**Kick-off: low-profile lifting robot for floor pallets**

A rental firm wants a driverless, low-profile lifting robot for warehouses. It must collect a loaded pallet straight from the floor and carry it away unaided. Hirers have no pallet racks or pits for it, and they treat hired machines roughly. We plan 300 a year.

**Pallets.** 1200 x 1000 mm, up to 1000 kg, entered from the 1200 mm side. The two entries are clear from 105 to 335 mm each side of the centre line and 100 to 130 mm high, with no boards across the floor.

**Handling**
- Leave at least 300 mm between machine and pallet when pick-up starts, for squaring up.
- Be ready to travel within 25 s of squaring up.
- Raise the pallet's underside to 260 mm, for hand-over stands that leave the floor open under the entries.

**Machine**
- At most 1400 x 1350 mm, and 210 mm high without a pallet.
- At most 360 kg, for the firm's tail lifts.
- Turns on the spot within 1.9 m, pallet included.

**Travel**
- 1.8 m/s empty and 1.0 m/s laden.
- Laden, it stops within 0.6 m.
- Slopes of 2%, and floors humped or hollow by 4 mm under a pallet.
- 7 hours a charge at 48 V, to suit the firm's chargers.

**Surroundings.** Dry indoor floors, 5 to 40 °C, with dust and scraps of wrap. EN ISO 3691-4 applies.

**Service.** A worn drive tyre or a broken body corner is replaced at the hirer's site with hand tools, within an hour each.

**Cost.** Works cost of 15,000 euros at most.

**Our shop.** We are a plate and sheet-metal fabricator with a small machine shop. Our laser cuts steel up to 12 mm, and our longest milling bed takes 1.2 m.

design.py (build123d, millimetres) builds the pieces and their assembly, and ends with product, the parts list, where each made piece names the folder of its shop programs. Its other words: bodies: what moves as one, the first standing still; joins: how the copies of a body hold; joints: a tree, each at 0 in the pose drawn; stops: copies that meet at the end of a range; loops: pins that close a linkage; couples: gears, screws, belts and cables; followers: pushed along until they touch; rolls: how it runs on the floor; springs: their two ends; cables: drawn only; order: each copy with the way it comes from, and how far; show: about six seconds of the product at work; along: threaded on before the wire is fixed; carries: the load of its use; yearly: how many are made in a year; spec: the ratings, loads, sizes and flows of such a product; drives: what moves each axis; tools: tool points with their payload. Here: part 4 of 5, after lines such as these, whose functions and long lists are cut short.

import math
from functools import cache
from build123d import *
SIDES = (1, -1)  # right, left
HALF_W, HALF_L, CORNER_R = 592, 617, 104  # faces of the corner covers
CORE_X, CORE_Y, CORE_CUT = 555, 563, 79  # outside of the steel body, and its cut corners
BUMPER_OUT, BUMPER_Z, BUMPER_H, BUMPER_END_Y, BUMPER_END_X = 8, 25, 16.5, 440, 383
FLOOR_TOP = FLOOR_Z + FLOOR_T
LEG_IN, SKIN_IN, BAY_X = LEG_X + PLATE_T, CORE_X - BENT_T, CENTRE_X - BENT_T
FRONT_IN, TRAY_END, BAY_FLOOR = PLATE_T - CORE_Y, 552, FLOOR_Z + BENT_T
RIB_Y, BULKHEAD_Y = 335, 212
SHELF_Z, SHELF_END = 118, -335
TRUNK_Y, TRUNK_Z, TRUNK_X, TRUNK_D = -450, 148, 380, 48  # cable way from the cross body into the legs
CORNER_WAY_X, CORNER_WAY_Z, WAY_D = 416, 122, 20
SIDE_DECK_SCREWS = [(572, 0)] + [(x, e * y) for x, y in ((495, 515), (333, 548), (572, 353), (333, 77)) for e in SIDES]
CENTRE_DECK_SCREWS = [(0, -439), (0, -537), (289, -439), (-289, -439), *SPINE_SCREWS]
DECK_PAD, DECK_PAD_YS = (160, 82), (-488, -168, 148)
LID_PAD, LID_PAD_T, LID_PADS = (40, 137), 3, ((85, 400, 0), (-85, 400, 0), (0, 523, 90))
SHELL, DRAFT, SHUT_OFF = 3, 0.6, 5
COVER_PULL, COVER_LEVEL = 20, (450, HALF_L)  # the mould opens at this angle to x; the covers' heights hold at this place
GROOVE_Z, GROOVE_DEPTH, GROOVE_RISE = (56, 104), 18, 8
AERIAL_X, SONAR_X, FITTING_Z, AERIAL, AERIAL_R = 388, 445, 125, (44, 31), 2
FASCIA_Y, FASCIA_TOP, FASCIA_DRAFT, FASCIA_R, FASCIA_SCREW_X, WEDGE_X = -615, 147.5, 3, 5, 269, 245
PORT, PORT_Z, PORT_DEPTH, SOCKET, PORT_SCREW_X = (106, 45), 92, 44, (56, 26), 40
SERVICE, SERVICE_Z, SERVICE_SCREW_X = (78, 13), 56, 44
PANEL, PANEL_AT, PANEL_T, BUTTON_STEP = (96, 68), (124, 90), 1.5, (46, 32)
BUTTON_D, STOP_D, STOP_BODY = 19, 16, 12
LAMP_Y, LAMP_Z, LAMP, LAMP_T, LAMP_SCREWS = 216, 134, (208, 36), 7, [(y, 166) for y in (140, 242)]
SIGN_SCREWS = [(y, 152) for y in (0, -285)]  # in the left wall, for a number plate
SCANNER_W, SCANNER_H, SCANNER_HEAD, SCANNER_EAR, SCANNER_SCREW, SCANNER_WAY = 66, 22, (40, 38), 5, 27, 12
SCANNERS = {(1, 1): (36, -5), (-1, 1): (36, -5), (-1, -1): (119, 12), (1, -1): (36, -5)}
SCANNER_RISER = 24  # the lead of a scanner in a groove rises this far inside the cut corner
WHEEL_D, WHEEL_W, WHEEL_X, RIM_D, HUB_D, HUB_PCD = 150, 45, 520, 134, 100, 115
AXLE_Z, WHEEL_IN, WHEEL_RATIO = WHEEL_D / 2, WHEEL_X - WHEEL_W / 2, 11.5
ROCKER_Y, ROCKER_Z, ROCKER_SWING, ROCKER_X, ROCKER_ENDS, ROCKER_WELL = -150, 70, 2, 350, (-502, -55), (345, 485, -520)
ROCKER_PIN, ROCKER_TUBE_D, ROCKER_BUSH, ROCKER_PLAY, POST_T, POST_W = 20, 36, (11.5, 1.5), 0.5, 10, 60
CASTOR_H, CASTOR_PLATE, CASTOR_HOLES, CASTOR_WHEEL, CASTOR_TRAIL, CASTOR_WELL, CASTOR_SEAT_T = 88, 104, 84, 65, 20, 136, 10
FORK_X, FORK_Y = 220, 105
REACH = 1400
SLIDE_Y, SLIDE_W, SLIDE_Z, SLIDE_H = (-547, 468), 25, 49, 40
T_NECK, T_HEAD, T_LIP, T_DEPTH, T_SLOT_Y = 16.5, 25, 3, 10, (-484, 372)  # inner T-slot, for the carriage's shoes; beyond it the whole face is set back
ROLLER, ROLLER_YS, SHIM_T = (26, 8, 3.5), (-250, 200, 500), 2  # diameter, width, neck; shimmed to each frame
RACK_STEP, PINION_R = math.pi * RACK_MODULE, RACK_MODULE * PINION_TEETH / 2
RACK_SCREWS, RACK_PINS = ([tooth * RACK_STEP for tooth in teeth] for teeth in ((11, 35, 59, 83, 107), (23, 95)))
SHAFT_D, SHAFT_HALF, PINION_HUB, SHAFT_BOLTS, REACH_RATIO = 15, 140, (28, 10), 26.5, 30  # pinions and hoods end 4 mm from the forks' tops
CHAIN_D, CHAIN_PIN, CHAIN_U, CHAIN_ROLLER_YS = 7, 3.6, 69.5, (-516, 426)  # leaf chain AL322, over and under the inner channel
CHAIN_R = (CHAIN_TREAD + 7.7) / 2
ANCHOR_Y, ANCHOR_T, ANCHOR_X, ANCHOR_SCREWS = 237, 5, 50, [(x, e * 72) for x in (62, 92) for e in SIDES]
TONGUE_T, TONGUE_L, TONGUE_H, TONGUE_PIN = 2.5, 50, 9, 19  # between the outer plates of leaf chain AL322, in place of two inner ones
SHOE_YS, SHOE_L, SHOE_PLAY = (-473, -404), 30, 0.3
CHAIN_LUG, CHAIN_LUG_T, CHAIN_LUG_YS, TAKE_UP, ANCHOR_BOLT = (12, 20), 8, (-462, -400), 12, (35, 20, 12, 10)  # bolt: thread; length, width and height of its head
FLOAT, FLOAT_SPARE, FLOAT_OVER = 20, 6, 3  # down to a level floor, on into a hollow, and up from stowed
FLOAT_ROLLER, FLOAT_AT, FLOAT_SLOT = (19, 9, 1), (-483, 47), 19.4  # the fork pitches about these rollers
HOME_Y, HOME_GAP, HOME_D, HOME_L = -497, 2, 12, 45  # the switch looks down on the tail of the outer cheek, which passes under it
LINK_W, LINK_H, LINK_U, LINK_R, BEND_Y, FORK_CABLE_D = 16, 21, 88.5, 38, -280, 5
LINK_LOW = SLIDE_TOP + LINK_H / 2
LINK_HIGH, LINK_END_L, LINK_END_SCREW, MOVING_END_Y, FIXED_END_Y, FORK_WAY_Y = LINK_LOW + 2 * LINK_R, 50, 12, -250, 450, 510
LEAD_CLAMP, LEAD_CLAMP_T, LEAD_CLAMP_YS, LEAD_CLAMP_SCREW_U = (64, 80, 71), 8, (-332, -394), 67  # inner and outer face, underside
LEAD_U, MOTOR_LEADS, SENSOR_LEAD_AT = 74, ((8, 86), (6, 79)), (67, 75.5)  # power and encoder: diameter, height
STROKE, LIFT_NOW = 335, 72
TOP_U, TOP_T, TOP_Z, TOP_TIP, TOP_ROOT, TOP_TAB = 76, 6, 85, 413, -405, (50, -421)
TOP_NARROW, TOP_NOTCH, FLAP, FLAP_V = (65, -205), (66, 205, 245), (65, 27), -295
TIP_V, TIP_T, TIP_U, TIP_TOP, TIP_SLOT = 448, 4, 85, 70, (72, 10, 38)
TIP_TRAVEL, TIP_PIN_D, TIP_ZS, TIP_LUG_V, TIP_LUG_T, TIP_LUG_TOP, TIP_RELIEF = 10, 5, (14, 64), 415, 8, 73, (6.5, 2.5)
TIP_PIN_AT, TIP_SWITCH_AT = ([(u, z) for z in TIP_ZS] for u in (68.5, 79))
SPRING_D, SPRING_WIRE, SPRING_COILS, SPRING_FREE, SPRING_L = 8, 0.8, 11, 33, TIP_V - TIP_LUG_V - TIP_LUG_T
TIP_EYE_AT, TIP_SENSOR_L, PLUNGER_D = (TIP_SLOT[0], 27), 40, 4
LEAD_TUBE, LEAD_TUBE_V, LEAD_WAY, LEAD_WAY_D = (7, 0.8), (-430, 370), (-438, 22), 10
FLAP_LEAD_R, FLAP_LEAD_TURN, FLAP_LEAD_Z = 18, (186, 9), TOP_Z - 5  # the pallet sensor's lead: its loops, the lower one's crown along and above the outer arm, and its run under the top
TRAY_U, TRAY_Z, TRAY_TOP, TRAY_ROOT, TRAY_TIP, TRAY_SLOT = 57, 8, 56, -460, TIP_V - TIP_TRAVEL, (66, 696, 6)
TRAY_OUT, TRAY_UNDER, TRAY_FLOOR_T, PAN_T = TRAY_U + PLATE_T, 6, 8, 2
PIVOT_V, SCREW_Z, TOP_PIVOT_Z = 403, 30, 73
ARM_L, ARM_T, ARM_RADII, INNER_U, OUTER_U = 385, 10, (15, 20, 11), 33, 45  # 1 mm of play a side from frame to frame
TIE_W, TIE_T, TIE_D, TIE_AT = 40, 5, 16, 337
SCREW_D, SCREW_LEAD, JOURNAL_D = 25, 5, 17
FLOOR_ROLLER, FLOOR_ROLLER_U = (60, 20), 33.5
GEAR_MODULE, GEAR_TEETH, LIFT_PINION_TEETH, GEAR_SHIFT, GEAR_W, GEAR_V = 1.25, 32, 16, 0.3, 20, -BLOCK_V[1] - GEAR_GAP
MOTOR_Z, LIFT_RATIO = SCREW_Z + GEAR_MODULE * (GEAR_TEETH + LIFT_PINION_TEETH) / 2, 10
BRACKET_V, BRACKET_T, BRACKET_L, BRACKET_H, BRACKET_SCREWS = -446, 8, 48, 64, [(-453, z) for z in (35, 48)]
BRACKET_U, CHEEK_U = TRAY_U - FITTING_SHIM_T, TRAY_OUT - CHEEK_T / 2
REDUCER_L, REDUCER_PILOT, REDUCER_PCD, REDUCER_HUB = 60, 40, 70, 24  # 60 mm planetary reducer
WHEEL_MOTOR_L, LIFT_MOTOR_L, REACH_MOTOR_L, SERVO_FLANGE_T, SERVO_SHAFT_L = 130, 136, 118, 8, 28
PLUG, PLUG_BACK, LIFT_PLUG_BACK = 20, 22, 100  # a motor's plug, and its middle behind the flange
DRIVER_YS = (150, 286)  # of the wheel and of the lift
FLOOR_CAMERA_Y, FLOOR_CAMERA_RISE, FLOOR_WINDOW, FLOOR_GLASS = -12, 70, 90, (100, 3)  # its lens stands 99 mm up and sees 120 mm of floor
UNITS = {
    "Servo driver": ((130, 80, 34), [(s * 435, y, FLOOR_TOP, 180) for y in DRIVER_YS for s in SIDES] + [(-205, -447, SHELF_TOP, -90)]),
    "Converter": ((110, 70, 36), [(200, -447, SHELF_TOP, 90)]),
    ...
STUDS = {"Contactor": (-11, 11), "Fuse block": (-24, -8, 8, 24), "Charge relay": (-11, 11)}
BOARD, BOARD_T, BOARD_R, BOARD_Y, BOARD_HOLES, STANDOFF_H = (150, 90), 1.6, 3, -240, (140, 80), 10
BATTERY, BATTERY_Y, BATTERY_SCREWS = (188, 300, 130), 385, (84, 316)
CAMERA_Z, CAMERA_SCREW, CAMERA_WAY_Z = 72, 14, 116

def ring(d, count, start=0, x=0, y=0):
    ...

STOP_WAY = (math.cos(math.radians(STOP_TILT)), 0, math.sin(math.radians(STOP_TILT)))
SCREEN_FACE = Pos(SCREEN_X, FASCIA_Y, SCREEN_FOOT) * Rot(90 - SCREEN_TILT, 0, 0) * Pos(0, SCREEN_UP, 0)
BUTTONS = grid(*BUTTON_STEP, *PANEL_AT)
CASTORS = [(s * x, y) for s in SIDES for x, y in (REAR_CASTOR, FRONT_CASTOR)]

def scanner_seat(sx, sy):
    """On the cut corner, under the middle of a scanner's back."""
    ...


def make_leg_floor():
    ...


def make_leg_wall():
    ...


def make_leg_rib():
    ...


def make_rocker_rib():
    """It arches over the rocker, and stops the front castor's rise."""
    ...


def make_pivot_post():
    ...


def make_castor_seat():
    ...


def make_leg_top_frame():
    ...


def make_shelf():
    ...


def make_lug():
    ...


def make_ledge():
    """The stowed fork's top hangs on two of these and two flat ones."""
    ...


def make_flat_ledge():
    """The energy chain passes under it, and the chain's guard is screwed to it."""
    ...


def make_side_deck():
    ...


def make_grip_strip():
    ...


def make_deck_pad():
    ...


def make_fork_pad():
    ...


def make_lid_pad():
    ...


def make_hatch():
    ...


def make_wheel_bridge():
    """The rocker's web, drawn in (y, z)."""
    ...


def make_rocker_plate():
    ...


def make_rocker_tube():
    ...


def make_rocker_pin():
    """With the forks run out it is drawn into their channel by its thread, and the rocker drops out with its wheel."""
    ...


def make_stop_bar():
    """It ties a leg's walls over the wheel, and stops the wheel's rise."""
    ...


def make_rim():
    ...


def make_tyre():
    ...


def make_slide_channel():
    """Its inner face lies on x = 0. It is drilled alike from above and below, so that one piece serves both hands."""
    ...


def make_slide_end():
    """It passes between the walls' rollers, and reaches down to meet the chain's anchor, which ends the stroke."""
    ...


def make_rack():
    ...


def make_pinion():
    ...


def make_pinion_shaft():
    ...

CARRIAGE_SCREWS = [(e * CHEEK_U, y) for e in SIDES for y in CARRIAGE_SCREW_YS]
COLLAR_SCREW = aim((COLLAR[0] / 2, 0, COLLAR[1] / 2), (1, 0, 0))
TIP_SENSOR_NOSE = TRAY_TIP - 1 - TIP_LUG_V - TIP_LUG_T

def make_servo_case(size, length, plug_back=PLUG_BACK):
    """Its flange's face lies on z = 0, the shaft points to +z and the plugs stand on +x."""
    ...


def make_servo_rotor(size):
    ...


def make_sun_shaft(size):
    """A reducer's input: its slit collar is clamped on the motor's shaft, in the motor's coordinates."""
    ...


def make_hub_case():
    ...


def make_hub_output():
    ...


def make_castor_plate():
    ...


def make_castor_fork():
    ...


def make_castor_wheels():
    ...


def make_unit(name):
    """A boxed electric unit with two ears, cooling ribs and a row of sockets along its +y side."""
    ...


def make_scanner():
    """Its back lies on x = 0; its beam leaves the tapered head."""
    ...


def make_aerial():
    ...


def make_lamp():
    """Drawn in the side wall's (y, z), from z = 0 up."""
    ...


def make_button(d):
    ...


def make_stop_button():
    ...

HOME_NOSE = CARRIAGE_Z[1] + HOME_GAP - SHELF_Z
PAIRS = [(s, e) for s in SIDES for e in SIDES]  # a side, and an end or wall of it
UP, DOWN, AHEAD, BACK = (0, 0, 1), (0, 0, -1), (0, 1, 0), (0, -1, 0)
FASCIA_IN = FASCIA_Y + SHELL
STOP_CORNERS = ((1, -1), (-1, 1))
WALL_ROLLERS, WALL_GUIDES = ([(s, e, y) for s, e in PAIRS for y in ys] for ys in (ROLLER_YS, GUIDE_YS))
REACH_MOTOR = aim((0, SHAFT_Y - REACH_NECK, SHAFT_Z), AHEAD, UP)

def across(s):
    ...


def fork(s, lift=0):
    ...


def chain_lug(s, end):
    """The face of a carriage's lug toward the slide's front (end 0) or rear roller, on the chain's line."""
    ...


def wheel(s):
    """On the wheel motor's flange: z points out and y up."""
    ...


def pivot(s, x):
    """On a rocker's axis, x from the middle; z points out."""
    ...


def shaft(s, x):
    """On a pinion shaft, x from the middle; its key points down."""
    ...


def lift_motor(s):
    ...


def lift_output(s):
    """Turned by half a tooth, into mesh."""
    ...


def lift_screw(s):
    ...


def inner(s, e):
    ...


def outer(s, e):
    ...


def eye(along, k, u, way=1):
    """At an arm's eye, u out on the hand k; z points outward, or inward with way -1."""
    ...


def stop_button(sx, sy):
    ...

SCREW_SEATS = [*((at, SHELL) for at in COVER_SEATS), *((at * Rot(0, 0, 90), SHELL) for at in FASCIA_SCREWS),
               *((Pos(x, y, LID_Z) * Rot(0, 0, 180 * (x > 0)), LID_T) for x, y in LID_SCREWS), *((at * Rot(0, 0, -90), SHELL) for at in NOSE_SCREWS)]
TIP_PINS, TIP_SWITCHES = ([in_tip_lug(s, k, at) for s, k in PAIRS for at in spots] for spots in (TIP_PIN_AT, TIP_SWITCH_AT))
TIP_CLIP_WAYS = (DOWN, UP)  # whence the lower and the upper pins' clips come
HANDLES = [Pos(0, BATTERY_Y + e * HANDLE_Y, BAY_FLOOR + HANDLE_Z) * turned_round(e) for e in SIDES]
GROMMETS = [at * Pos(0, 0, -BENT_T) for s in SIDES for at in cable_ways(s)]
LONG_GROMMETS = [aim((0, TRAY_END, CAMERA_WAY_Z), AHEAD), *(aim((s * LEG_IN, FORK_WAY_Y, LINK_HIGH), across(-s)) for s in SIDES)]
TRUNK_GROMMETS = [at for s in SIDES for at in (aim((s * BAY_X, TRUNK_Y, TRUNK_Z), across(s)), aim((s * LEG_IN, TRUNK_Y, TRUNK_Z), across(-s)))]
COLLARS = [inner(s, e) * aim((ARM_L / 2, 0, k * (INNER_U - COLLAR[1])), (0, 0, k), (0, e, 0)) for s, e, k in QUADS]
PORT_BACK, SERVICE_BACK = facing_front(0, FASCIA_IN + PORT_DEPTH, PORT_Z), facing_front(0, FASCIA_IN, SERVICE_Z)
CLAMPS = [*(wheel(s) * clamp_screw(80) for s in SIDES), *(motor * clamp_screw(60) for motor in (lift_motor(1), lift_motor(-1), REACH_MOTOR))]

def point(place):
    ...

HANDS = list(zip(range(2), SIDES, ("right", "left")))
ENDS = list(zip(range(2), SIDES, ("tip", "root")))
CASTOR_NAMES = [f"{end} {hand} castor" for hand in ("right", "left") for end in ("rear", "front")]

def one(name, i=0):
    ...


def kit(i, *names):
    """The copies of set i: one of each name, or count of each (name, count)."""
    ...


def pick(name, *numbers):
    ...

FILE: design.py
def joined(how, a, *others):
    return [[a, b, how] for b in others]


def joint(kind, name, on, place, axis, moves=None, **more):
    return {"name": name, "type": kind, "on": on, "moves": moves or name, "at": point(place), "axis": list(axis), **more}


def geared(follows, drive, ratio, a, b, **more):
    return {"follows": follows, "drive": drive, "ratio": ratio, "between": [a, b], **more}


def stop(name, at, a, b):
    return {"joint": name, "at": at, "between": [a, b]}


BODIES = {"frame": ["Centre tray-1"], "reach rotor": kit(0, "Reach rotor", "Reach sun") + pick("Clamp screw", 4),
          "pinions": kit(0, "Reach output", ("Pinion shaft", 2), ("Pinion", 2), ("Pinion set screw", 2), ("Cross pin", 2), ("Shaft bearing ring", 2)) + pick("Key", 2, 3)}
JOINS = [
    *joined("weld", "Centre tray-1", "Front wall-1", "Bulkhead-1", "End plate-1", "Centre top frame-1", *kit(0, ("Shelf", 2)), *pick("Lug", 10, 11)),
    *joined("weld", "Front wall-1", "Front floor-1", "Centre top frame-1", *kit(0, ("Shelf", 2), ("Leg wall", 2)), *pick("Lug", 8, 9)),
    *joined("weld", "End plate-1", *pick("Lug", 12, 13)),
    *joined("press", "End plate-1", "Long grommet-1"), *joined("press", "Centre tray-1", *pick("Trunk grommet", 0, 2)),  # a grommet's lip snaps over the wall
    *joined("glue", "Centre deck-1", *kit(0, ("Deck pad", len(DECK_PAD_YS)))), *joined("glue", "Battery lid-1", *kit(0, ("Lid pad", len(LID_PADS)))),
    *joined("glue", "Fascia-1", "Display-1", "Port housing-1"), *joined("glue", "Centre tray-1", "Floor glass-1"),
    *joined("glue", "Front right cover-1", "Aerial-1"), *joined("glue", "Front left cover-1", "Aerial-2"),
    # each bumper sits in a thin carrier rail, which is bonded to the floor plate's edge
    *joined("glue", "Front bumper-1", "Front floor-1"), *joined("glue", "Rear right bumper-1", "Leg floor-1"), *joined("glue", "Rear left bumper-1", "Leg floor-2"),
    *joined("clamp", "Reach sun-1", "Reach rotor-1"),
]
JOINTS = [
    joint("hinge", "pinions", "frame", shaft(1, 0), across(1)),
    joint("hinge", "reach rotor", "frame", REACH_MOTOR, AHEAD),
]
PER_DEGREE = math.radians(PINION_R)  # of the slide, for a degree of the pinions
COUPLES = [
    geared("pinions", "right reach", 1 / PER_DEGREE, "Pinion-1", "Rack-1"), geared("left reach", "pinions", PER_DEGREE, "Rack-2", "Pinion-2"),
    geared("reach rotor", "pinions", REACH_RATIO, "Reach sun-1", "Reach output-1", unit=True),
]
STOPS, LOOPS, SPRINGS, FOLLOWERS = [], [], [], []
CLEAR_OF_LEDGES = 24  # reach at which the tops' notches lie over the ledges

for n, (name, at) in enumerate(zip(("rear handle", "front handle"), HANDLES)):
    BODIES[name] = kit(n, "Battery handle")
    JOINTS += [joint("hinge", name, "frame", at, across(1), slack=True)]

for i, s, hand in HANDS:
    side_wall_copy, leg_wall, inner_side, outer_side = f"{hand.title()} side wall-1", one("Leg wall", i), 1 + i, 3 * i
    rocker, slide, carriage, base, top, tip = (f"{hand} {link}" for link in ("rocker", "slide", "carriage", "fork base", "fork top", "tip bumper"))
    tray_sides, guide = kit(i, "Right tray side", "Left tray side"), len(WALL_GUIDES) + i
    BODIES |= {
        rocker: kit(i, "Wheel bridge", "Rocker plate", "Rocker tube", "Rocker pin", "Rocker set screw", "Hub case", "Wheel motor", ("Hub screw", 4), ("Wheel motor screw", 4))
        + kit(2 * i + 1, "Castor plate", ("Castor screw", 4)),
        f"{hand} wheel": kit(i, "Hub output", "Rim", "Tyre", ("Rim screw", 8)),
        f"{hand} wheel rotor": kit(i, "Wheel rotor", "Hub sun", "Clamp screw"),
        slide: kit(i, ("Slide channel", 2), "Slide end", ("Slide end screw", 4), "Rack", ("Rack screw", len(RACK_SCREWS)), ("Rack pin", len(RACK_PINS)), ("Chain roller", 2), "Keeper pin",
                   "Long side guide") + pick("Side guide", guide) + pick("Side guide screw", guide, guide + 2),
        carriage: kit(i, ("Carriage cheek", 2), "Carriage floor", ("Carriage screw", len(CARRIAGE_SCREWS)), ("Inner shoe", 2), ("Outer shoe", 2), ("Shoe screw", 4), ("Chain lug", 2), ("Anchor bolt", 2), ("Anchor nut", 4),
                      "Chain arm", "Chain junction", ("Junction screw", 2), ("Lead clamp", 2), ("Lead clamp screw", 2)),
        base: tray_sides + kit(i, "Tray floor", "Belly pan", "Lead tube", "Fork grommet", "Motor bracket", ("Bracket shim", 2), ("Bracket screw", 4), ("Float roller", 2), "Pinion bearing", "Lift reducer", ("Lift reducer screw", 4),
                               "Lift motor", ("Servo screw", 4), ("Bearing block", 2), ("Block screw", 8), ("Needle bearing", 2), ("Thrust housing washer", 2), ("Base pin", 4), ("Pin lock screw", 4),
                               ("Tip lug", 2), ("Tip switch", 4), ("Tip eye", 2), ("Tip spring", 4)),
        tip: kit(i, "Tip plate", ("Tip pin", 4), ("Tip clip", 4)),
        top: kit(i, "Fork top", ("Top rib", 2), ("Fork pad", 2), "Pallet sensor", ("Top pin", 2), ("Top spacer", 4), ("Clip", 4)),
        f"{hand} screw": kit(i, "Ball screw", ("Thrust shaft washer", 2), "Shaft nut", "Lift gear") + pick("Clip", 8 + i),
        f"{hand} lift pinion": kit(i, "Lift output", "Lift pinion", "Key"),
        f"{hand} lift rotor": kit(i, "Lift rotor", "Lift sun") + pick("Clamp screw", 2 + i),
    }
    JOINS += [
        *joined("weld", leg_wall, side_wall_copy, *kit(i, "Leg floor", "Leg top frame", "Shelf", "Leg rib", "Rocker rib", "Castor seat", "Outer track bar", ("Flat ledge", 2)), one("Pivot post", 2 * i), *pick("Lug", 18 + 2 * i, 19 + 2 * i)),
        *joined("weld", side_wall_copy, *kit(i, "Leg floor", "Leg top frame", "Leg rib", "Rocker rib", "Castor seat", ("Lug", 4)), one("Pivot post", 2 * i + 1), *pick("Lug", 14 + 2 * i, 15 + 2 * i)),
        *joined("weld", "Centre top frame-1", *kit(i, "Shelf", "Leg top frame")),
        *joined("weld", "Centre tray-1", *kit(i, "Inner track bar", ("Ledge", 2))), *joined("weld", *kit(i, "Chain anchor", "Chain tongue")),
        *joined("glue", one("Side deck", i), one("Grip strip", i)), *joined("glue", "Front wall-1", one("Home buffer", i)), *joined("press", side_wall_copy, *kit(i, ("Grommet", 2))),
        *joined("press", leg_wall, one("Trunk grommet", 2 * i + 1), one("Long grommet", 1 + i)), *joined("press", one("Cross pin", i), "Reach output-1", one("Pinion shaft", i)),
        *joined("weld", *kit(i, "Wheel bridge", "Rocker plate", "Rocker tube")), *joined("weld", *kit(i, "Rocker plate", "Rocker tube")),
        *joined("overmould", one("Tyre", i), one("Rim", i)), *joined("clamp", one("Hub sun", i), one("Wheel rotor", i)), *joined("clamp", one("Lift sun", i), one("Lift rotor", i)),
        *joined("press", one("Slide channel", inner_side), *kit(i, "Keeper pin", ("Rack pin", 2))), *joined("press", *kit(i, "Rack", ("Rack pin", 2))),
        *joined("weld", one("Carriage cheek", inner_side), *kit(i, ("Chain lug", 2))), *joined("weld", one("Carriage cheek", outer_side), one("Chain arm", i)),
        *joined("weld", one("Tray floor", i), *tray_sides, one("Belly pan", i)), *joined("weld", tray_sides[i], one("Lead tube", i)), *joined("press", tray_sides[i], one("Fork grommet", i)),
        *joined("weld", *kit(i, "Tip plate", ("Tip pin", 4))), *joined("press", *kit(i, "Motor bracket", "Pinion bearing")), *joined("press", *kit(i, "Lift output", "Lift pinion")),
        *joined("weld", one("Fork top", i), *kit(i, ("Top rib", 2))), *joined("glue", one("Fork top", i), *kit(i, ("Fork pad", 2), "Pallet sensor")),
    ]
    clear = {"right reach": CLEAR_OF_LEDGES}
    JOINTS += [
        joint("hinge", rocker, "frame", pivot(s, LEG_IN + POST_T), across(1), range=[-ROCKER_SWING, ROCKER_SWING]),
        joint("hinge", f"{hand} wheel", rocker, Pos(s * WHEEL_X, 0, AXLE_Z), across(1)),
        joint("hinge", f"{hand} wheel rotor", rocker, wheel(s), across(1)),
        joint("slide", f"{hand} reach", "frame", Pos(s * FORK_X, ROLLER_YS[1], SLIDE_Z), AHEAD, slide, **({"range": [0, REACH / 2]} if s > 0 else {})),
        joint("slide", carriage, slide, Pos(s * FORK_X, sum(SHOE_YS) / 2, SLIDE_Z), AHEAD),
        joint("slide", f"{hand} float", carriage, fork(s) * Pos(0, *FLOAT_AT), UP, base, range=[-FLOAT - FLOAT_SPARE, FLOAT_OVER], after=clear, holds_by="load"),
        joint("slide", f"{hand} lift", base, fork(s, LIFT_NOW) * Pos(0, 0, TOP_Z), UP, top, range=[-LIFT_NOW, STROKE - LIFT_NOW], after=clear),
        joint("slide", tip, base, fork(s) * Pos(0, TIP_V, (TRAY_Z + TIP_TOP) / 2), AHEAD, range=[-TIP_TRAVEL, 0]),
        joint("hinge", f"{hand} screw", base, lift_screw(s), AHEAD),
        joint("hinge", f"{hand} lift pinion", base, lift_motor(s) * Pos(0, 0, REDUCER_L), AHEAD),
        joint("hinge", f"{hand} lift rotor", base, lift_motor(s), AHEAD),
    ]
    COUPLES += [
        geared(f"{hand} wheel rotor", f"{hand} wheel", WHEEL_RATIO, *kit(i, "Hub sun", "Hub output"), unit=True),
        {"follows": carriage, "drive": f"{hand} reach", "ratio": 1, "cable": True},  # two leaf chains, from the frame round the slide's rollers
        geared(f"{hand} screw", f"{hand} tip crosshead", -360 / SCREW_LEAD, one("Ball screw", i), one("Ball nut", 2 * i), unit=True),
        geared(f"{hand} lift pinion", f"{hand} screw", -GEAR_TEETH / LIFT_PINION_TEETH, *kit(i, "Lift pinion", "Lift gear")),
        geared(f"{hand} lift rotor", f"{hand} lift pinion", LIFT_RATIO, *kit(i, "Lift sun", "Lift output"), unit=True),
    ]
    STOPS += [
        stop(rocker, -ROCKER_SWING, *kit(i, "Rocker plate", "Rocker rib")), stop(rocker, ROCKER_SWING, *kit(i, "Wheel bridge", "Stop bar")),
        *[stop(f"{hand} float", at, *kit(2 * i, "Float roller", "Carriage cheek")) for at in (-FLOAT - FLOAT_SPARE, FLOAT_OVER)],
        stop(f"{hand} lift", -LIFT_NOW, one("Top rib", 2 * i), tray_sides[0]),
        stop(tip, -TIP_TRAVEL, one("Tip plate", i), tray_sides[0]), stop(tip, 0, one("Tip clip", 4 * i), one("Tip lug", 2 * i)),
    ]
    SPRINGS += [{"copy": one("Tip spring", n), "from": [base, point(TIP_PINS[n])], "to": [tip, point(TIP_PINS[n] * Pos(0, 0, SPRING_L))]} for n in range(4 * i, 4 * i + 4)]
    for j in range(4):
        n, plunger = 4 * i + j, f"{hand} plunger {j + 1}"
        BODIES[plunger] = kit(n, "Tip plunger")
        JOINTS += [joint("slide", plunger, base, TIP_SWITCHES[n], AHEAD, range=[-TIP_TRAVEL, 0])]
        FOLLOWERS += [{"joint": plunger, "between": [one("Tip plunger", n), one("Tip plate", i)], "toward": 1}]
    for j, e, end in ENDS:
        n = 2 * i + j
        head, inner_arms, outer_arms = (f"{hand} {end} {link}" for link in ("crosshead", "inner arms", "outer arms"))
        castor, (x, y) = CASTOR_NAMES[n], CASTORS[n]
        BODIES |= {
            castor: kit(n, "Castor fork"), f"{castor} wheels": kit(n, "Castor wheels"),
            head: kit(n, "Crosshead", "Ball nut", "Nut shim", ("Nut screw", 4), ("Track roller", 2)),
            inner_arms: kit(n, ("Inner arm", 2), "Inner tie", ("Tie screw", 2), ("Top bush", 2), "Centre pin", ("Collar", 2), ("Collar screw", 2)) + kit(3 * n, ("Arm bush", 2)),
            outer_arms: kit(n, ("Outer arm", 2), "Outer tie", ("Top roller", 2)) + kit(3 * n + 1, ("Arm bush", 2)) + kit(3 * n + 2, ("Arm bush", 2)),
            **{f"{hand} {end} roller {k + 1}": [one("Floor roller", 2 * n + k)] for k in range(2)},
        }
        JOINS += [*joined("press", *kit(n, "Pivot post", "Rocker bush")), *joined("press", *kit(n, "Bearing block", "Needle bearing")), *joined("weld", tray_sides[j], one("Tip lug", n)),
                  *joined("weld", one("Outer tie", n), *kit(n, ("Outer arm", 2))), *joined("press", one("Crosshead", n), *kit(n, ("Track roller", 2)))]
        for k in range(2):
            JOINS += [*joined("press", one("Inner arm", 2 * n + k), one("Arm bush", 6 * n + k), one("Top bush", 2 * n + k)),
                      *joined("press", one("Outer arm", 2 * n + k), *pick("Arm bush", 6 * n + 2 + k, 6 * n + 4 + k))]
        JOINTS += [
            joint("hinge", castor, "frame" if y > 0 else rocker, Pos(x, y, CASTOR_H - 10), UP), joint("hinge", f"{castor} wheels", castor, Pos(x, y - CASTOR_TRAIL, CASTOR_WHEEL / 2), across(1)),
            joint("slide", head, base, inner(s, e), (0, e, 0)), joint("hinge", inner_arms, head, inner(s, e), across(1)), joint("hinge", outer_arms, base, outer(s, e), across(1)),
            *[joint("hinge", f"{hand} {end} roller {k + 1}", base, outer(s, e) * eye(0, way, FLOOR_ROLLER_U), across(1)) for k, way in enumerate(SIDES)],
        ]
        LOOPS += [{"between": [inner_arms, outer_arms], "at": point(inner(s, e) * Pos(ARM_L / 2, 0)), "axis": [1, 0, 0]},
                  {"between": [inner_arms, top], "at": point(inner(s, e) * Pos(ARM_L, 0)), "axis": [1, 0, 0]}]


# ---------------------------------------------------------------- order of assembly

def put(copies, way=None, travel=0, path=None):
    return {"put": [copies] if isinstance(copies, str) else copies, **({"path": path} if path else {"from": list(way), "travel": travel} if way else {})}


def way_out(place, local=(0, 0, 1)):
    return [round(c, 4) for c in (place * Pos(*local)).position - place.position]


def tighten(n):
    return put(one("Clamp screw", n), way_out(CLAMPS[n]), 70)


def group(name, steps, way, travel=0, path=None):
    return [{"group": name, "steps": steps}, put(f"@{name}", way, travel, path)]


def both_hands(name, n, travel, way=1):
    """The two copies of set n go in along x, from outside or with way -1 from inside."""
    return [put(one(name, 2 * n + j), across(way * k), travel) for j, k in enumerate(SIDES)]


def frame_steps():
    steps = [put("Centre tray-1"), put("Front wall-1", BACK, 20), put("Front floor-1", DOWN, 20), put("Bulkhead-1", UP, 160), put("End plate-1", AHEAD, 20),
             put(kit(0, ("Shelf", 2)), UP, 70), put(pick("Lug", 10, 11), UP, 20), put("Centre top frame-1", UP, 20), put(pick("Lug", 8, 9), BACK, 20), put(pick("Lug", 12, 13), AHEAD, 20)]
    for i, s, hand in HANDS:
        steps += [put(one("Leg wall", i), across(s), 20), put(one("Leg floor", i), DOWN, 20), put(kit(i, "Leg rib", "Rocker rib"), UP, 160), put(one("Castor seat", i), UP, 100),
                  put(f"{hand.title()} side wall-1", across(s), 240), put(kit(i, ("Pivot post", 2)), UP, 160), put(pick("Lug", 14 + 2 * i, 15 + 2 * i), UP, 120), put(one("Leg top frame", i), UP, 20),
                  put(kit(i, ("Lug", 4)), UP, 60), put(kit(i, ("Ledge", 2), ("Flat ledge", 2)) + pick("Lug", 18 + 2 * i, 19 + 2 * i), DOWN, 170),
                  put(kit(i, "Inner track bar", "Outer track bar"), DOWN, 45)]
    return steps


def castor_steps(n):
    return [put(kit(n, "Castor plate", "Castor fork", "Castor wheels"), DOWN, 70), put(kit(n, ("Castor screw", 4)), DOWN, 20)]


def running_gear_steps():
    steps = [put(kit(0, ("Sign screw", len(SIGN_SCREWS))), across(-1), 10)]
    for i, s, hand in HANDS:
        inward = across(-s)
        steps += [
            *castor_steps(2 * i), put(one("Hatch", i), across(s), 20), put(kit(i, ("Hatch screw", 2)), across(s), 20),
            put(one("Lamp", i), path=[[-60 * s, 0, 0], [0, 0, 90]]), put(kit(i, ("Lamp screw", 2)), across(s), 20),
            put(one("Stop bar", i), UP, 40), put(one("Outer bar screw", i), across(s), 20), put(one("Bar shim", i), UP, 40), put(one("Inner bar screw", i), inward, 20),
            *[put(one("Rocker bush", 2 * i + j), path=[[15 * s * k, 0, 0], [0, 0, -90]]) for j, k in enumerate(SIDES)],
            *group(f"{hand} rocker", [
                put(one("Wheel bridge", i)), put(one("Rocker tube", i), inward, 80), put(one("Rocker plate", i), UP, 20), *castor_steps(2 * i + 1),
                put(kit(i, "Hub case", "Hub sun", "Hub output"), across(s), 20), put(kit(i, ("Hub screw", 4)), inward, 20),
                put(kit(i, "Wheel motor", "Wheel rotor"), inward, 40), put(kit(i, ("Wheel motor screw", 4)), inward, 30), tighten(i),
                *group(f"{hand} tyred rim", [put(one("Rim", i)), put(one("Tyre", i), across(s), 50)], across(s), 50), put(kit(i, ("Rim screw", 8)), across(s), 60)], DOWN, 160),
            put(one("Rocker pin", i), path=[[-222 * s, 0, 0], [0, 0, 15], [0, 800, 0]]), put(one("Rocker set screw", i), DOWN, 40),
        ]
    return steps


def fork_steps(i, s, hand):
    """Scissors and screw are joined on the bench and lowered into the tray; drive, top and tip follow."""
    mechanism = [put(kit(i, "Ball screw", ("Ball nut", 2)))]
    for j, e, end in ENDS:
        n, name, outward = 2 * i + j, f"{hand} {end}", (0, e, 0)
        thrust = [put(kit(2 * i + k, "Thrust housing washer", "Thrust shaft washer"), AHEAD, travel) for k, travel in enumerate((65, 20))] if e > 0 else []
        mechanism += [
            *[put(copy, path=[[0, 60 * e, 0], [0, 0, 60]]) for copy in kit(n, "Nut shim", "Crosshead")], put(kit(n, ("Nut screw", 4)), outward, 60),
            *[step for k, way in enumerate(SIDES) for step in group(f"{name} inner arm {k + 1}", [
                put(one("Inner arm", 2 * n + k)), put(one("Arm bush", 6 * n + k), across(-way), 14), put(one("Top bush", 2 * n + k), across(way), 12)], across(way), 30)],
            put(one("Inner tie", n), UP, 30), *both_hands("Tie screw", n, 25), *both_hands("Track roller", n, 15),
            *group(f"{name} outer frame", [put(one("Outer tie", n)), *both_hands("Outer arm", n, 20), *both_hands("Arm bush", 3 * n + 1, 14),
                                           *both_hands("Arm bush", 3 * n + 2, 14, -1), *both_hands("Top roller", n, 14, -1)], UP, 160),
            put(kit(n, ("Collar", 2)), UP, 30), put(one("Centre pin", n), across(1), 115), put(kit(n, ("Collar screw", 2)), way_out(COLLARS[2 * n] * COLLAR_SCREW), 10),
            *thrust[:1], *group(f"{name} block", [put(one("Bearing block", n)), put(one("Needle bearing", n), outward, 16)], outward, 70), *thrust[1:],
        ]
    mechanism += [put(one("Shaft nut", i), AHEAD, 15), put(one("Lift gear", i), BACK, 28), put(one("Clip", 8 + i), DOWN, 20)]
    reducer = [put(kit(i, "Lift reducer", "Lift sun", "Lift output")),
               *group(f"{hand} keyed pinion", [put(one("Lift pinion", i)), put(one("Key", i), way_out(lift_output(s), (1, 0, 0)), 10)], AHEAD, 30)]
    drive = [put(one("Motor bracket", i)), put(one("Pinion bearing", i), AHEAD, 14), *both_hands("Float roller", i, 15), *group(f"{hand} reducer", reducer, BACK, 90),
             put(kit(i, ("Lift reducer screw", 4)), AHEAD, 50), put(kit(i, "Lift motor", "Lift rotor"), BACK, 40), put(kit(i, ("Servo screw", 4)), BACK, 20), tighten(2 + i)]
    tip = [put(one("Tip plate", i)), put(kit(i, ("Tip pin", 4)), BACK, 10), put(kit(i, ("Tip spring", 4)), BACK, 40)]
    return [put(one("Tray floor", i)), put(one("Right tray side", i), across(1), 20), put(one("Left tray side", i), across(-1), 20), put(one("Belly pan", i), DOWN, 20),
            *both_hands("Tip lug", i, 20), put(one("Lead tube", i), across(s), 20), put(one("Fork grommet", i), across(-s), 10), put(kit(i, ("Floor roller", 4)), UP, 70), *group(f"{hand} scissors", mechanism, UP, 90),
            *both_hands("Base pin", 2 * i, 55), *both_hands("Base pin", 2 * i + 1, 55), put(kit(i, ("Pin lock screw", 4)), UP, 25), put(kit(i, ("Block screw", 8)), DOWN, 20),
            *group(f"{hand} lift drive", drive, UP, 70), put(kit(i, ("Bracket shim", 2)), UP, 35), *[put(kit(2 * i + j, ("Bracket screw", 2)), across(k), 20) for j, k in enumerate(SIDES)],
            *group(f"{hand} top", [put(one("Fork top", i)), put(kit(i, ("Top rib", 2)), DOWN, 20), put(one("Pallet sensor", i), DOWN, 40), put(kit(i, ("Fork pad", 2)), UP, 10)], UP, 50),
            put(kit(i, ("Top spacer", 4)), DOWN, 40), put(kit(i, ("Top pin", 2)), across(1), 130), put(kit(i, ("Clip", 4)), DOWN, 20),
            *[put(kit(4 * i + j, "Tip switch", "Tip plunger"), AHEAD, 30) for j in range(4)], put(kit(i, ("Tip eye", 2)), AHEAD, 30),
            *group(f"{hand} tip", tip, AHEAD, 45), *[put(pick("Tip clip", 4 * i + j, 4 * i + j + 2), way, 12) for j, way in enumerate(TIP_CLIP_WAYS)]]


def half_slide_steps(i, s, hand, j, e):
    """A channel with its half of the carriage; the shoes go in at the T-slot's end."""
    n, inward, guide = 2 * i + j, across(-e), len(WALL_GUIDES) + i
    steps = [put(one("Slide channel", n)),
             *[put(one("Outer shoe" if e == s else "Inner shoe", 2 * i + k), path=[[0, T_SLOT_Y[1] + SHOE_L - y, 0], [-20 * e, 0, 0]]) for k, y in enumerate(SHOE_YS)],
             put(one("Long side guide", i) if e == s else one("Side guide", guide), inward, 20), put(one("Side guide screw", guide + 2 * (e == s)), inward, 25)]
    if e == s:
        cheek = [put(one("Chain arm", i), UP, 10), put(one("Chain junction", i), DOWN, 10), put(kit(i, ("Junction screw", 2)), DOWN, 25),
                 put(kit(i, ("Lead clamp", 2)), across(e), 20), put(kit(i, ("Lead clamp screw", 2)), UP, 15)]
    else:
        steps += [put(kit(i, ("Rack pin", 2)), UP, 30), put(one("Rack", i), UP, 20), put(kit(i, ("Rack screw", len(RACK_SCREWS))), DOWN, 55), put(kit(i, ("Chain roller", 2), "Keeper pin"), inward, 20)]
        cheek = [put(kit(i, ("Chain lug", 2)), across(e), 10)]
        for end, way in enumerate((-1, 1)):
            m = 2 * i + end
            cheek += [put(one("Anchor bolt", m), (0, way, 0), 35), *[put(one("Anchor nut", 2 * m + n), path=[[0, -17 * way, 0], [0, 0, 30]]) for n in range(2)]]
    way_in = [[0, 0, 25]] if e == s else [[-20 * e, 0, 0]]
    return [*steps, *group(f"{hand} cheek {j + 1}", [put(one("Carriage cheek", n)), *cheek], None, path=way_in), put(kit(n, ("Shoe screw", 2)), inward, 35)]


def telescope_steps(i, s, hand):
    """The slide's halves close round the fork on the bench."""
    return [*fork_steps(i, s, hand), *[step for j, e in enumerate(SIDES) for step in group(f"{hand} half slide {j + 1}", half_slide_steps(i, s, hand, j, e), across(e), 40)],
            put(one("Carriage floor", i), DOWN, 20), put(kit(i, ("Carriage screw", len(CARRIAGE_SCREWS))), DOWN, 15), put(one("Slide end", i), BACK, 20), put(kit(i, ("Slide end screw", 4)), BACK, 20)]


def reach_steps():
    steps = [put(kit(0, ("Home switch", 2)), DOWN, 25), put(kit(0, ("Home buffer", 2)), AHEAD, 10)]
    for n, (s, e) in enumerate(PAIRS):
        steps += [put(kit(n, (name, len(ROLLER_YS))), across(-e), 20) for name in ("Roller shim", "Slide roller", "Guide shim", "Side guide", "Side guide screw")]
    for i, s, hand in HANDS:
        way_in = [[-30 * s, 0, 0], [0, -40, 0], [0, 0, 110]]
        steps += [put(kit(i, "Shaft bearing housing", "Shaft bearing ring"), path=way_in), put(one("Pinion hood", i), across(s), 20), put(kit(i, ("Shaft bearing screw", 2)), path=way_in),
                  put(one("Chain bracket", i), DOWN, 20), put(kit(i, ("Chain bracket screw", 2)), DOWN, 25), put(one("Chain guard", i), DOWN, 40), put(kit(i, ("Guard screw", 2)), DOWN, 40)]
    steps += group("reach drive", [put(kit(0, "Reach reducer", "Reach sun", "Reach output")), put(kit(0, "Reach motor", "Reach rotor"), BACK, 40), put(kit(2, ("Servo screw", 4)), BACK, 20), tighten(4)],
                   None, path=[[0, -40, 0], [0, 0, 130]])
    steps += [put(kit(0, ("Reach reducer screw", 4)), AHEAD, 20)]
    for i, s, hand in HANDS:
        pinion = [put(one("Pinion shaft", i)), put(one("Key", 2 + i), DOWN, 10), put(one("Pinion", i), across(s), 30), put(one("Pinion set screw", i), UP, 15)]
        steps += [*group(f"{hand} telescope", telescope_steps(i, s, hand), AHEAD, 1200),
                  *group(f"{hand} pinion", pinion, None, path=[[360 * s, 0, 0], [0, 0, 120]]), put(one("Cross pin", i), UP, 100),
                  *group(f"{hand} anchor", [put(one("Chain anchor", i)), put(one("Chain tongue", i), across(s), 10)], DOWN, 30), put(kit(i, ("Anchor screw", len(ANCHOR_SCREWS))), DOWN, 15)]
    return steps


def electric_steps():
    steps = [put(one("Grommet", n), way_out(at, (0, 0, -1)), 12) for n, at in enumerate(GROMMETS)]
    steps += [put(one(name, n), way_out(at, (0, 0, -1)), 12) for name, places in (("Long grommet", LONG_GROMMETS), ("Trunk grommet", TRUNK_GROMMETS)) for n, at in enumerate(places)]
    steps += [put(kit(n, "Scanner"), (sx, sy, 0), 60) for n, (sx, sy) in enumerate(SCANNERS)]
    steps += [put(kit(n, ("Scanner screw", 2)), (sx, sy, 0), 60) for n, (sx, sy) in enumerate(SCANNERS)]
    steps += [put("Pallet camera-1", AHEAD, 20), put(kit(0, ("Camera screw", 2)), BACK, 15), put(kit(0, ("Standoff", 4)), UP, 10), put("IO board-1", UP, 150), put(kit(0, ("Board screw", 4)), UP, 10)]
    steps += [put("Floor glass-1", path=[[0, 0, 10], [0, -50, 0], [0, 0, 150]]), put(kit(0, ("Camera standoff", 2)), UP, 10)]
    steps += [put("Charge relay-1", path=[[30, 0, 0], [0, 0, 160]])]
    steps += [put(kit(0, (name, len(places))), UP, 160) for name, (_, places) in UNITS.items() if name != "Charge relay"]
    return [*steps, put(kit(0, ("Unit screw", sum(2 * len(places) for _, places in UNITS.values()))), UP, 12), put(kit(0, "Battery", ("Battery handle", 2)), UP, 160), put(kit(0, ("Battery screw", 4)), UP, 15)]


def skin_steps():
    steps = [put("Front bumper-1", BACK, 200), put("Rear right bumper-1", (1, 1, 0), 60), put("Rear left bumper-1", (-1, 1, 0), 60)]
    for sx, sy in PAIRS:
        name = f"{'Rear' if sy > 0 else 'Front'} {'right' if sx > 0 else 'left'} cover"
        fitted = [put(one(name))]
        if sy < 0:
            i = SIDES.index(sx)
            fitted += [put(one("Aerial", i), AHEAD, 60), put(one("Sonar", i), BACK, 30), put(one("Button nut", 4 + i), AHEAD, 30)]
        if (sx, sy) in STOP_CORNERS:
            i, way = STOP_CORNERS.index((sx, sy)), Vector(sx * STOP_WAY[0], 0, STOP_WAY[2])
            fitted += [put(one("Stop button", i), way, 20), put(one("Stop nut", i), path=[list(-9.5 * way), [-60 * sx, 0, 0]])]
        steps += group(name.lower(), fitted, way_out(Rot(0, 0, math.degrees(math.atan2(sy * math.tan(math.radians(COVER_PULL)), sx))), (1, 0, 0)), 300)
    fascia = [put("Fascia-1"), put("Display-1", AHEAD, 60), put("Port housing-1", AHEAD, 60), put("Service sockets-1", AHEAD, 60), put(kit(0, ("Service screw", 2)), BACK, 12),
              put("Button panel-1", BACK, 10), put(kit(0, "Power button", ("Button", 3)), BACK, 30), put(kit(0, ("Button nut", 4)), AHEAD, 30)]
    lid = [put("Battery lid-1"), put(kit(0, ("Lid pad", len(LID_PADS))), UP, 10)]
    return [*steps, put("Charging socket-1", BACK, 30), *group("fascia", fascia, BACK, 70), put(kit(0, ("Port screw", 2)), BACK, 60), put("Nose-1", AHEAD, 60), *group("lid", lid, UP, 40),
            *[put(kit(n, ("Cover screw", 2)), way_out(at), 12) for n, (at, _) in enumerate(SCREW_SEATS[::2])],
            put(kit(0, ("Side deck", 2), "Centre deck"), UP, 20), put(kit(0, ("Deck screw", 2 * len(SIDE_DECK_SCREWS) + len(CENTRE_DECK_SCREWS))), UP, 15),
            put(kit(0, ("Grip strip", 2), ("Deck pad", len(DECK_PAD_YS))), UP, 10)]


# ---------------------------------------------------------------- cables

def cable(d, finish, *corners_):
    """Straight runs between the corners, with bends of four diameters. A corner is on the frame, or (body, corner)."""
    bodies, spots = zip(*((c[0], Vector(c[1])) if len(c) == 2 else ("frame", Vector(c)) for c in corners_))
    runs = [b - a for a, b in zip(spots, spots[1:])]
    turns = [0, *(math.tan(math.radians(a.get_angle(b)) / 2) for a, b in zip(runs, runs[1:])), 0]
    through = [(bodies[0], spots[0], runs[0])]
    for k in range(1, len(runs)):
        if turns[k] < 0.02:
            continue
        radius = min(4 * d, *(0.98 * runs[n].length / (turns[n] + turns[n + 1]) for n in (k - 1, k)))
        through += [(bodies[k], spots[k] + side * radius * turns[k] * run.normalized(), run) for side, run in ((-1, runs[k - 1]), (1, runs[k]))]
    through.append((bodies[-1], spots[-1], runs[-1]))
    return laid(d, finish, through)


def laid(d, finish, through):
    return {"d": d, "finish": finish, "through": [[body, [round(c, 2) for c in at], [round(c, 3) for c in Vector(way).normalized()]] for body, at, way in through]}


def run_on(first, through):
    """A cable that goes on from its last corner as it is laid."""
    return {**first, "through": first["through"] + laid(first["d"], first["finish"], through)["through"]}


def half_turn(body, x, y, z, radius, end, first):
    """Half a turn toward the front (end -1) or the rear, from above (first = 1) or from below."""
    angles = [math.radians(a) for a in range(0, 181, 45)]
    return [(body, (x, y + end * radius * math.sin(a), z + first * radius * math.cos(a)), (0, end * math.cos(a), -first * math.sin(a))) for a in angles]


TRUNK_LANES = [(16, 3), (8, 3), (-1, 3), (-9, 3), (-16, 3), (8, 13), (0, 14), (-8, 13), (11, -8), (0, -10), (-11, -8), (8, -16)]  # in the round holes
LINK_LANES = [(2.5, 0), (2.5, 5), (-2.5, 2.5), (-2.5, -2.5), (2.5, -5)]  # in an energy chain
BOARD_PLUGS = [(x, e * 33) for e in SIDES for x in range(-54, 55, 18)]
POWER, SIGNAL, SAFETY = "orange rubber", "black rubber", "yellow rubber"


def trunk(s, lane, to_leg=True):
    """From the centre bay through the wall, over the shelf, into the leg."""
    (dy, dz), over = TRUNK_LANES[lane], TRUNK_Y + 16 - 9 * lane
    y, z = TRUNK_Y + dy, TRUNK_Z + dz
    way = [(s * (62 - 3 * lane), y, z), (s * 122, y, z), (s * 155, over, 170), (s * 255, over, 170), (s * 305, y, z), (s * leg_lane(lane), y, z)]
    return way if to_leg else way[:2]

def leg_lane(lane):
    return TRUNK_X - 6 + 9 * lane


def down_leg(s, lane, y):
    """Through the ribs' windows, under the stop bar."""
    return [*trunk(s, lane), (s * leg_lane(lane), -RIB_Y - 20, TRUNK_Z), (s * leg_lane(lane), y, TRUNK_Z)]


def riser(x, y, z, to):
    return [(x, y, z), (x, y, to)]


def socket(name, x, to):
    """Straight up out of a socket on a unit's top."""
    (_, width, height), ((_, y, z, _),) = UNITS[name]
    return riser(x, y + width / 2 - 5, z + height + 6, to)


def board_plug(n, to):
    return riser(BOARD_PLUGS[n][0], BOARD_Y + BOARD_PLUGS[n][1], BAY_FLOOR + STANDOFF_H + BOARD_T, to)


def stud(name, n, to):
    (_, _, height), ((x, y, z, _),) = UNITS[name]
    return riser(x, y + STUDS[name][n], z + height + 6, to)


def driver_socket(s, n, x, to):
    """Forward out of the wheel's (0) or the lift's (1) driver, then up."""
    y, z = DRIVER_YS[n] - UNITS["Servo driver"][0][1] / 2 - 5, FLOOR_TOP + 15
    return [(s * x, y, z), (s * x, y - 36, z), (s * x, y - 36, to)]


def to_scanner(sx, sy):
    """The lead of a scanner in a groove comes down inside the cut corner, at the rear through the castor's seat."""
    back, above = scanner_seat(sx, sy) * Pos(0, 0, SCANNER_H / 2), TRUNK_Z - SCANNERS[sx, sy][0] - SCANNER_H / 2
    return [point(back * Pos(x, 0, z)) for x, z in ([(-SCANNER_RISER, above), (-SCANNER_RISER, 0), (0, 0)] if SCANNERS[sx, sy][0] < GROOVE_Z[0] else [(-90, above), (-36, 0), (0, 0)])]


def to_stop_button(sx, sy):
    return [(sx * 500, sy * 456, 112), (sx * 558, sy * 457, 112), point(stop_button(sx, sy) * Pos(0, 0, -STOP_BODY))]


BATTERY_PLUG_Y = BATTERY_Y - BATTERY[1] / 2 - 10
BUTTON_ENDS = [[(84, -260, 140), (84, BATTERY_PLUG_Y, 140)], socket("Safety controller", 33, 104)[::-1], board_plug(12, 104)[::-1], board_plug(13, 104)[::-1]]  # power, reset, start, pause
CABLES = [
    cable(12, POWER, (58, BATTERY_PLUG_Y, 138), (58, -300, 138), (-55, -385, 128), *stud("Fuse block", 3, 128)[::-1]),
    cable(12, POWER, *stud("Fuse block", 0, 138), *stud("Contactor", 0, 138)[::-1]),
    cable(10, POWER, point(PORT_BACK * Pos(12, 0, -20)), (12, -520, PORT_Z), stud("Charge relay", 0, 0)[0]),
    cable(10, POWER, *stud("Charge relay", 1, 106), *stud("Fuse block", 1, 106)[::-1]),
    cable(4, SAFETY, point(PORT_BACK * Pos(-10, 0, -20)), (-10, -505, PORT_Z), (-26, -430, PORT_Z), (-26, -400, 108), *socket("Safety controller", -26, 108)[::-1]),
    cable(4, SAFETY, *socket("Safety controller", 0, 112), (4, -400, 112), (4, -444, 84), (4, -451, 72), (4, -451, 60)),
    cable(5, POWER, *stud("Fuse block", 2, 122), (20, -466, 124), *trunk(1, 10, False), (140, -473, 139), (160, -473, 139)),
    cable(4, SIGNAL, *board_plug(10, 120), (74, -200, 150), (74, BATTERY_PLUG_Y, 150)),
    cable(5, POWER, (160, -421, 139), (140, -421, 139), *trunk(1, 8, False)[::-1], *board_plug(7, 110)[::-1]),
    cable(5, POWER, *board_plug(8, 104), *socket("Computer", -65, 104)[::-1]),
    cable(5, POWER, *board_plug(0, 110), *socket("Safety controller", -45, 110)[::-1]),
    cable(4, SIGNAL, *board_plug(9, 100), *socket("Computer", -39, 100)[::-1]),
    cable(4, SIGNAL, *socket("Computer", -13, 116), *socket("Safety controller", -19, 116)[::-1]),
    cable(4, SAFETY, *socket("Safety controller", 7, 120), (35, -420, 110), (40, -470, 110), (40, -470, 90)),
    cable(10, POWER, *stud("Contactor", 1, 138), *trunk(-1, 9, False), (-135, -450, 138), (-160, -450, 138)),
    cable(6, SAFETY, *socket("Safety controller", -7, 140), *trunk(-1, 10, False), (-140, -473, 138), (-160, -473, 138)),
    cable(7, POWER, (-160, -421, 138), (-140, -421, 138), *trunk(-1, 8, False)[::-1], (-40, -380, 160), (0, 40, 160), (0, 70, 141), point(REACH_MOTOR * Pos(38, 0, -32))),
    cable(4, SIGNAL, (-30, FLOOR_CAMERA_Y - 15, 116), (-30, -60, 116), *socket("Computer", 7, 126)[::-1]),
    cable(4, SIGNAL, (0, 575, CAMERA_Z + 25), (0, 575, CAMERA_WAY_Z), (0, 540, CAMERA_WAY_Z), (-68, 540, 140), (-68, 540, 165.5), (-68, 232, 165.5), (-68, 205, 150), *socket("Computer", -45, 150)[::-1]),
    cable(4, SIGNAL, point(SCREEN_FACE * Pos(26, 0, -13)), (-114, -574, 96), (-78, -574, 96), (-78, -420, 104), *socket("Computer", -59, 104)[::-1]),
    cable(5, SIGNAL, (-20, FASCIA_IN + 24, SERVICE_Z), (-20, -500, SERVICE_Z), (-10, -430, 102), *socket("Computer", 19, 102)[::-1]),
    cable(4, SAFETY, (-72, BUMPER_OUT - HALF_L, 38.5), (-72, -590, 40), (-72, -570, 54), (-80, -520, 54), (-88, -420, 96), *socket("Safety controller", -33, 104)[::-1]),
    *[cable(3, SIGNAL, (x, FASCIA_Y - PANEL_T + 26, z), (x, -571 - 2 * n, z), (68 + 4 * n, -571 - 2 * n, z), (68 + 4 * n, -535, z), (84 + 4 * n, -500, 104), (84 + 4 * n, -330, 104), *end)
      for n, ((x, z), end) in enumerate(zip(BUTTONS, BUTTON_ENDS))],
    cable(5, SAFETY, *socket("Safety controller", 45, 161), *trunk(1, 5), *to_stop_button(1, -1)),
    cable(5, SAFETY, *socket("Safety controller", -39, 161), *down_leg(-1, 5, 400), *to_stop_button(-1, 1)),
    cable(6, SAFETY, *socket("Safety controller", -13, 162), *trunk(-1, 6)[:-1], *to_scanner(-1, -1)),
    cable(6, SAFETY, *socket("Safety controller", 13, 162), *trunk(1, 6)[:-1], (345, -450, 162), (385, -452, 169), (455, -470, 169), *to_scanner(1, -1)),
    cable(4, SIGNAL, *board_plug(3, 100), (68, -190, 100), *riser(*UNITS["Speaker"][1][0][:2], BAY_FLOOR + 28, 100)[::-1]),
]
for i, s, hand in HANDS:
    slide, carriage, base, top = (f"{hand} {link}" for link in ("slide", "carriage", "fork base", "fork top"))
    chain_x, link_x, way_x = s * (FORK_X - CHAIN_U), s * (FORK_X + LINK_U), s * (LEG_IN + 25)
    in_fork = lambda *spots: [(base, point(fork(s) * Pos(s * u, v, z))) for u, v, z in spots]
    on_outer = lambda along, above, u, way=(1, 0, 0): (f"{hand} root outer arms", point(outer(s, -1) * Pos(along, above, s * u)), way_out(outer(s, -1), way))
    on_inner = lambda along, above, u: (f"{hand} root inner arms", point(inner(s, -1) * Pos(along, -above, s * u)), way_out(inner(s, -1), (1, 0, 0)))
    on_top = lambda u, v, z, way=AHEAD: (top, point(fork(s, LIFT_NOW) * Pos(s * u, v, z)), way)
    on_carriage = lambda u, y, z, way=BACK: (carriage, (s * (FORK_X + u), y, z), (s * way[0], *way[1:]))
    on_base = lambda u, v, z, way: (*in_fork((u, v, z))[0], way)
    outlet_y, tube = MOVING_END_Y - LINK_END_L / 2, (TRAY_OUT + LEAD_TUBE[0] / 2, TRAY_Z + LEAD_TUBE[0] / 2)
    front_clamp, rear_clamp = ([y + e * LEAD_CLAMP_T / 2 for e in SIDES] for y in LEAD_CLAMP_YS)
    motor_plug, loop_r = BRACKET_V - BRACKET_T - REDUCER_L - LIFT_PLUG_BACK + PLUG / 2, (SENSOR_LEAD_AT[1] - FLOAT - tube[1]) / 2
    sensor_v, splice = TIP_LUG_V + TIP_LUG_T + TIP_SENSOR_NOSE - TIP_SENSOR_L, (tube[0], LEAD_TUBE_V[1] + 10, tube[1])
    crossing = [(68, splice[1], TIP_LUG_TOP + 2.5), (68, TRAY_TIP - 7, TIP_LUG_TOP + 2.5), (52, TRAY_TIP - 7, TIP_LUG_TOP + 2.5), (34, TRAY_TIP - 7, TRAY_TOP + 6)]  # over the lugs, behind the tip plate
    inner_half = [(-u, v, z) for u, v, z in crossing]
    # out of the energy chain's fixed end, through the leg wall: three phases, encoder with brake, and the fork's sensors
    into_leg = [[(link_x + s * across_link, FIXED_END_Y - LINK_END_L / 2, LINK_HIGH + up_link - 2.5), (link_x + s * (dy + 1), FORK_WAY_Y - dy, LINK_HIGH + dz), (way_x - s * dy, FORK_WAY_Y - dy, LINK_HIGH + dz)]
                for (across_link, up_link), (dy, dz) in zip(LINK_LANES, ring(8.6, 5))]
    CABLES += [
        *[laid(CHAIN_D, "steel", [("frame", (chain_x, ANCHOR_Y + way * TONGUE_PIN, SLIDE_Z - CHAIN_R), (0, way, 0)), *half_turn(slide, chain_x, CHAIN_ROLLER_YS[end], SLIDE_Z, CHAIN_R, way, -1),
                                  (carriage, point(chain_lug(s, end) * Pos(0, 0, TAKE_UP + ANCHOR_BOLT[1] - 4)), (0, -way, 0))]) for end, way in enumerate((-1, 1))],
        laid(LINK_W, "black plastic", [("frame", (link_x, FIXED_END_Y - LINK_END_L / 2, LINK_HIGH), BACK), *half_turn(slide, link_x, BEND_Y, LINK_LOW + LINK_R, LINK_R, -1, 1),
                                       (carriage, (link_x, outlet_y, LINK_LOW), AHEAD)]),
        *[cable(FORK_CABLE_D, POWER if n < 3 else SIGNAL, *way, (s * (396 + 6 * n), 380, 140), (s * (396 + 6 * n), 250, 140), *driver_socket(s, 1, x, 140)[::-1])
          for n, (way, x) in enumerate(zip(into_leg, (403, 409, 415, 435)))],
        cable(FORK_CABLE_D, SAFETY, *socket("Safety controller", 26 * s, 161), *down_leg(s, 7, 400), *into_leg[4][::-1]),
        # the motor's leads are clamped over the channel, and follow the float inside the carriage; the sensors' lead follows it in a loop along the tray
        *[laid(d, finish, [on_carriage(LEAD_U, outlet_y, z), on_carriage(LEAD_U, rear_clamp[1], z), on_carriage(LEAD_U - 8, rear_clamp[1] - 20, z, (-1, -1, 0)), on_base(37, motor_plug, z - FLOAT, BACK)])
          for (d, z), finish in zip(MOTOR_LEADS, (POWER, SIGNAL))],
        laid(FORK_CABLE_D, SAFETY, [on_carriage(LEAD_U - 1, outlet_y, 73), *(on_carriage(SENSOR_LEAD_AT[0], y, SENSOR_LEAD_AT[1]) for y in (*front_clamp, front_clamp[1] - loop_r)),
                                    on_base(tube[0], front_clamp[1] - 2 * loop_r - FORK_Y, tube[1] + loop_r, DOWN), *(on_base(tube[0], v, tube[1], AHEAD) for v in (front_clamp[1] - loop_r - FORK_Y, splice[1]))]),
        # the pallet sensor's lead passes close by the scissors' three pivots; it turns in a loop at the centre pin and at the top pin, and is tied loosely to both
        run_on(cable(3, SIGNAL, *in_fork((tube[0], LEAD_WAY[0], tube[1]), *((u, LEAD_WAY[0], LEAD_WAY[1] + 2) for u in (tube[0], 45)), (50, -426, 41), (50, -426, 61), (20.5, -426, 58), (20.5, -408, 57))),
               [on_outer(FLAP_LEAD_TURN[0] - FLAP_LEAD_R, FLAP_LEAD_TURN[1], FLAP_LEAD_R), on_outer(*FLAP_LEAD_TURN, 0, (0, 0, -s)), on_inner(226, -6, -FLAP_LEAD_R), on_inner(TIE_AT, 11, -FLAP_LEAD_R),
                on_top(0, 11 - PIVOT_V, TOP_PIVOT_Z - 4, across(s)), *(on_top(FLAP_LEAD_R, v, FLAP_LEAD_Z) for v in (36 - PIVOT_V, FLAP_V - FLAP[1] / 2 - 9))]),
        *[cable(3, SAFETY, *in_fork((k * u, sensor_v, z), (k * u, sensor_v - 14, z), end)) for k, end in zip(SIDES, (splice, inner_half[0])) for u, z in (*TIP_SWITCH_AT, TIP_EYE_AT)],
        cable(3, SAFETY, *in_fork(*inner_half, *crossing[::-1], splice)),
        cable(10, POWER, *stud("Contactor", 1, 151), *down_leg(s, 2, 0)[(s > 0):], *driver_socket(s, 0, 409, TRUNK_Z)[::-1]),
        cable(6, SAFETY, *socket("Safety controller", 13 * s + 6, 151), *down_leg(s, 1, 0), *driver_socket(s, 0, 435, 140)[::-1]),
        cable(10, POWER, *driver_socket(s, 0, 383, 134), *driver_socket(s, 1, 383, 134)[::-1]),
        cable(6, SAFETY, *driver_socket(s, 0, 485, 140), *driver_socket(s, 1, 487, 140)[::-1]),
        cable(8, POWER, *driver_socket(s, 0, 461, AXLE_Z + 47), *((f"{hand} rocker", (s * 450, y, AXLE_Z + 47)) for y in (30, 10))),
        cable(3, SIGNAL, *riser(s * (FORK_X + CHEEK_U), HOME_Y, SHELF_Z + HOME_NOSE + HOME_L, 152), (s * 270, -538, 152), (s * 145, -538, 129), (s * 145, -442, 129),
              *trunk(s, 11, False)[::-1], (s * 29, -400, 124), *board_plug(4 + i, 124)[::-1]),
        cable(6, SAFETY, *socket("Safety controller", 36 * s, 151), *down_leg(s, 3, 400), *to_scanner(s, 1)),
        cable(4, SAFETY, *socket("Safety controller", 42 * s, 151), *down_leg(s, 4, 500), (s * CORNER_WAY_X, 535, CORNER_WAY_Z + 4), (s * CORNER_WAY_X, CORE_Y + 5, CORNER_WAY_Z + 4),
              (s * CORNER_WAY_X, CORE_Y + 5, 38.5), (s * CORNER_WAY_X, HALF_L - BUMPER_OUT, 38.5)),
        cable(4, SIGNAL, *board_plug(1 + i, 151), *down_leg(s, 0, 170), (s * 420, LAMP_Y, 166), (s * 490, LAMP_Y, LAMP_Z), (s * (SKIN_IN - LAMP_T), LAMP_Y, LAMP_Z)),
        cable(3, SIGNAL, (s * AERIAL_X, SHELL + 8 - HALF_L, FITTING_Z), (s * AERIAL_X, -578, FITTING_Z), (s * 74, -578, 123), (s * 74, -510, 123), (s * 92, -400, 114), *socket("Computer", 52 + 13 * s, 114)[::-1]),
        cable(3, SIGNAL, (s * SONAR_X, 26 - HALF_L, FITTING_Z), (s * SONAR_X, -572, FITTING_Z), (s * 82, -572, 118), (s * 82, -510, 118), (s * 96, -400, 110), *socket("Safety controller", 20 * s, 110)[::-1]),
    ]


if __name__ == "__main__":
    leg_floor, leg_wall, leg_rib, castor_seat, leg_top_frame, shelf = make_leg_floor(), make_leg_wall(), make_leg_rib(), make_castor_seat(), make_leg_top_frame(), make_shelf()
    lug, ledge, side_deck, grip_strip, deck_pad, lid_pad, fork_pad = make_lug(), make_ledge(), make_side_deck(), make_grip_strip(), make_deck_pad(), make_lid_pad(), make_fork_pad()
    hatch, lamp, aerial, scanner, button, stop_head = make_hatch(), make_lamp(), make_aerial(), make_scanner(), make_button(BUTTON_D), make_stop_button()
    wheel_bridge, rocker_plate, rocker_tube, rocker_pin, rocker_rib, pivot_post = make_wheel_bridge(), make_rocker_plate(), make_rocker_tube(), make_rocker_pin(), make_rocker_rib(), make_pivot_post()
    stop_bar, flat_ledge, rim, tyre, hub_case, hub_output = make_stop_bar(), make_flat_ledge(), make_rim(), make_tyre(), make_hub_case(), make_hub_output()
    wheel_servo, lift_servo, large_rotor, small_rotor, small_sun = make_servo_case(80, WHEEL_MOTOR_L), make_servo_case(60, LIFT_MOTOR_L, LIFT_PLUG_BACK), make_servo_rotor(80), make_servo_rotor(60), make_sun_shaft(60)
    castor_plate, castor_fork, castor_wheels, servo_driver = make_castor_plate(), make_castor_fork(), make_castor_wheels(), make_unit("Servo driver")
    slide_channel, slide_end, rack, pinion, pinion_shaft = make_slide_channel(), make_slide_end(), make_rack(), make_pinion(), make_pinion_shaft()
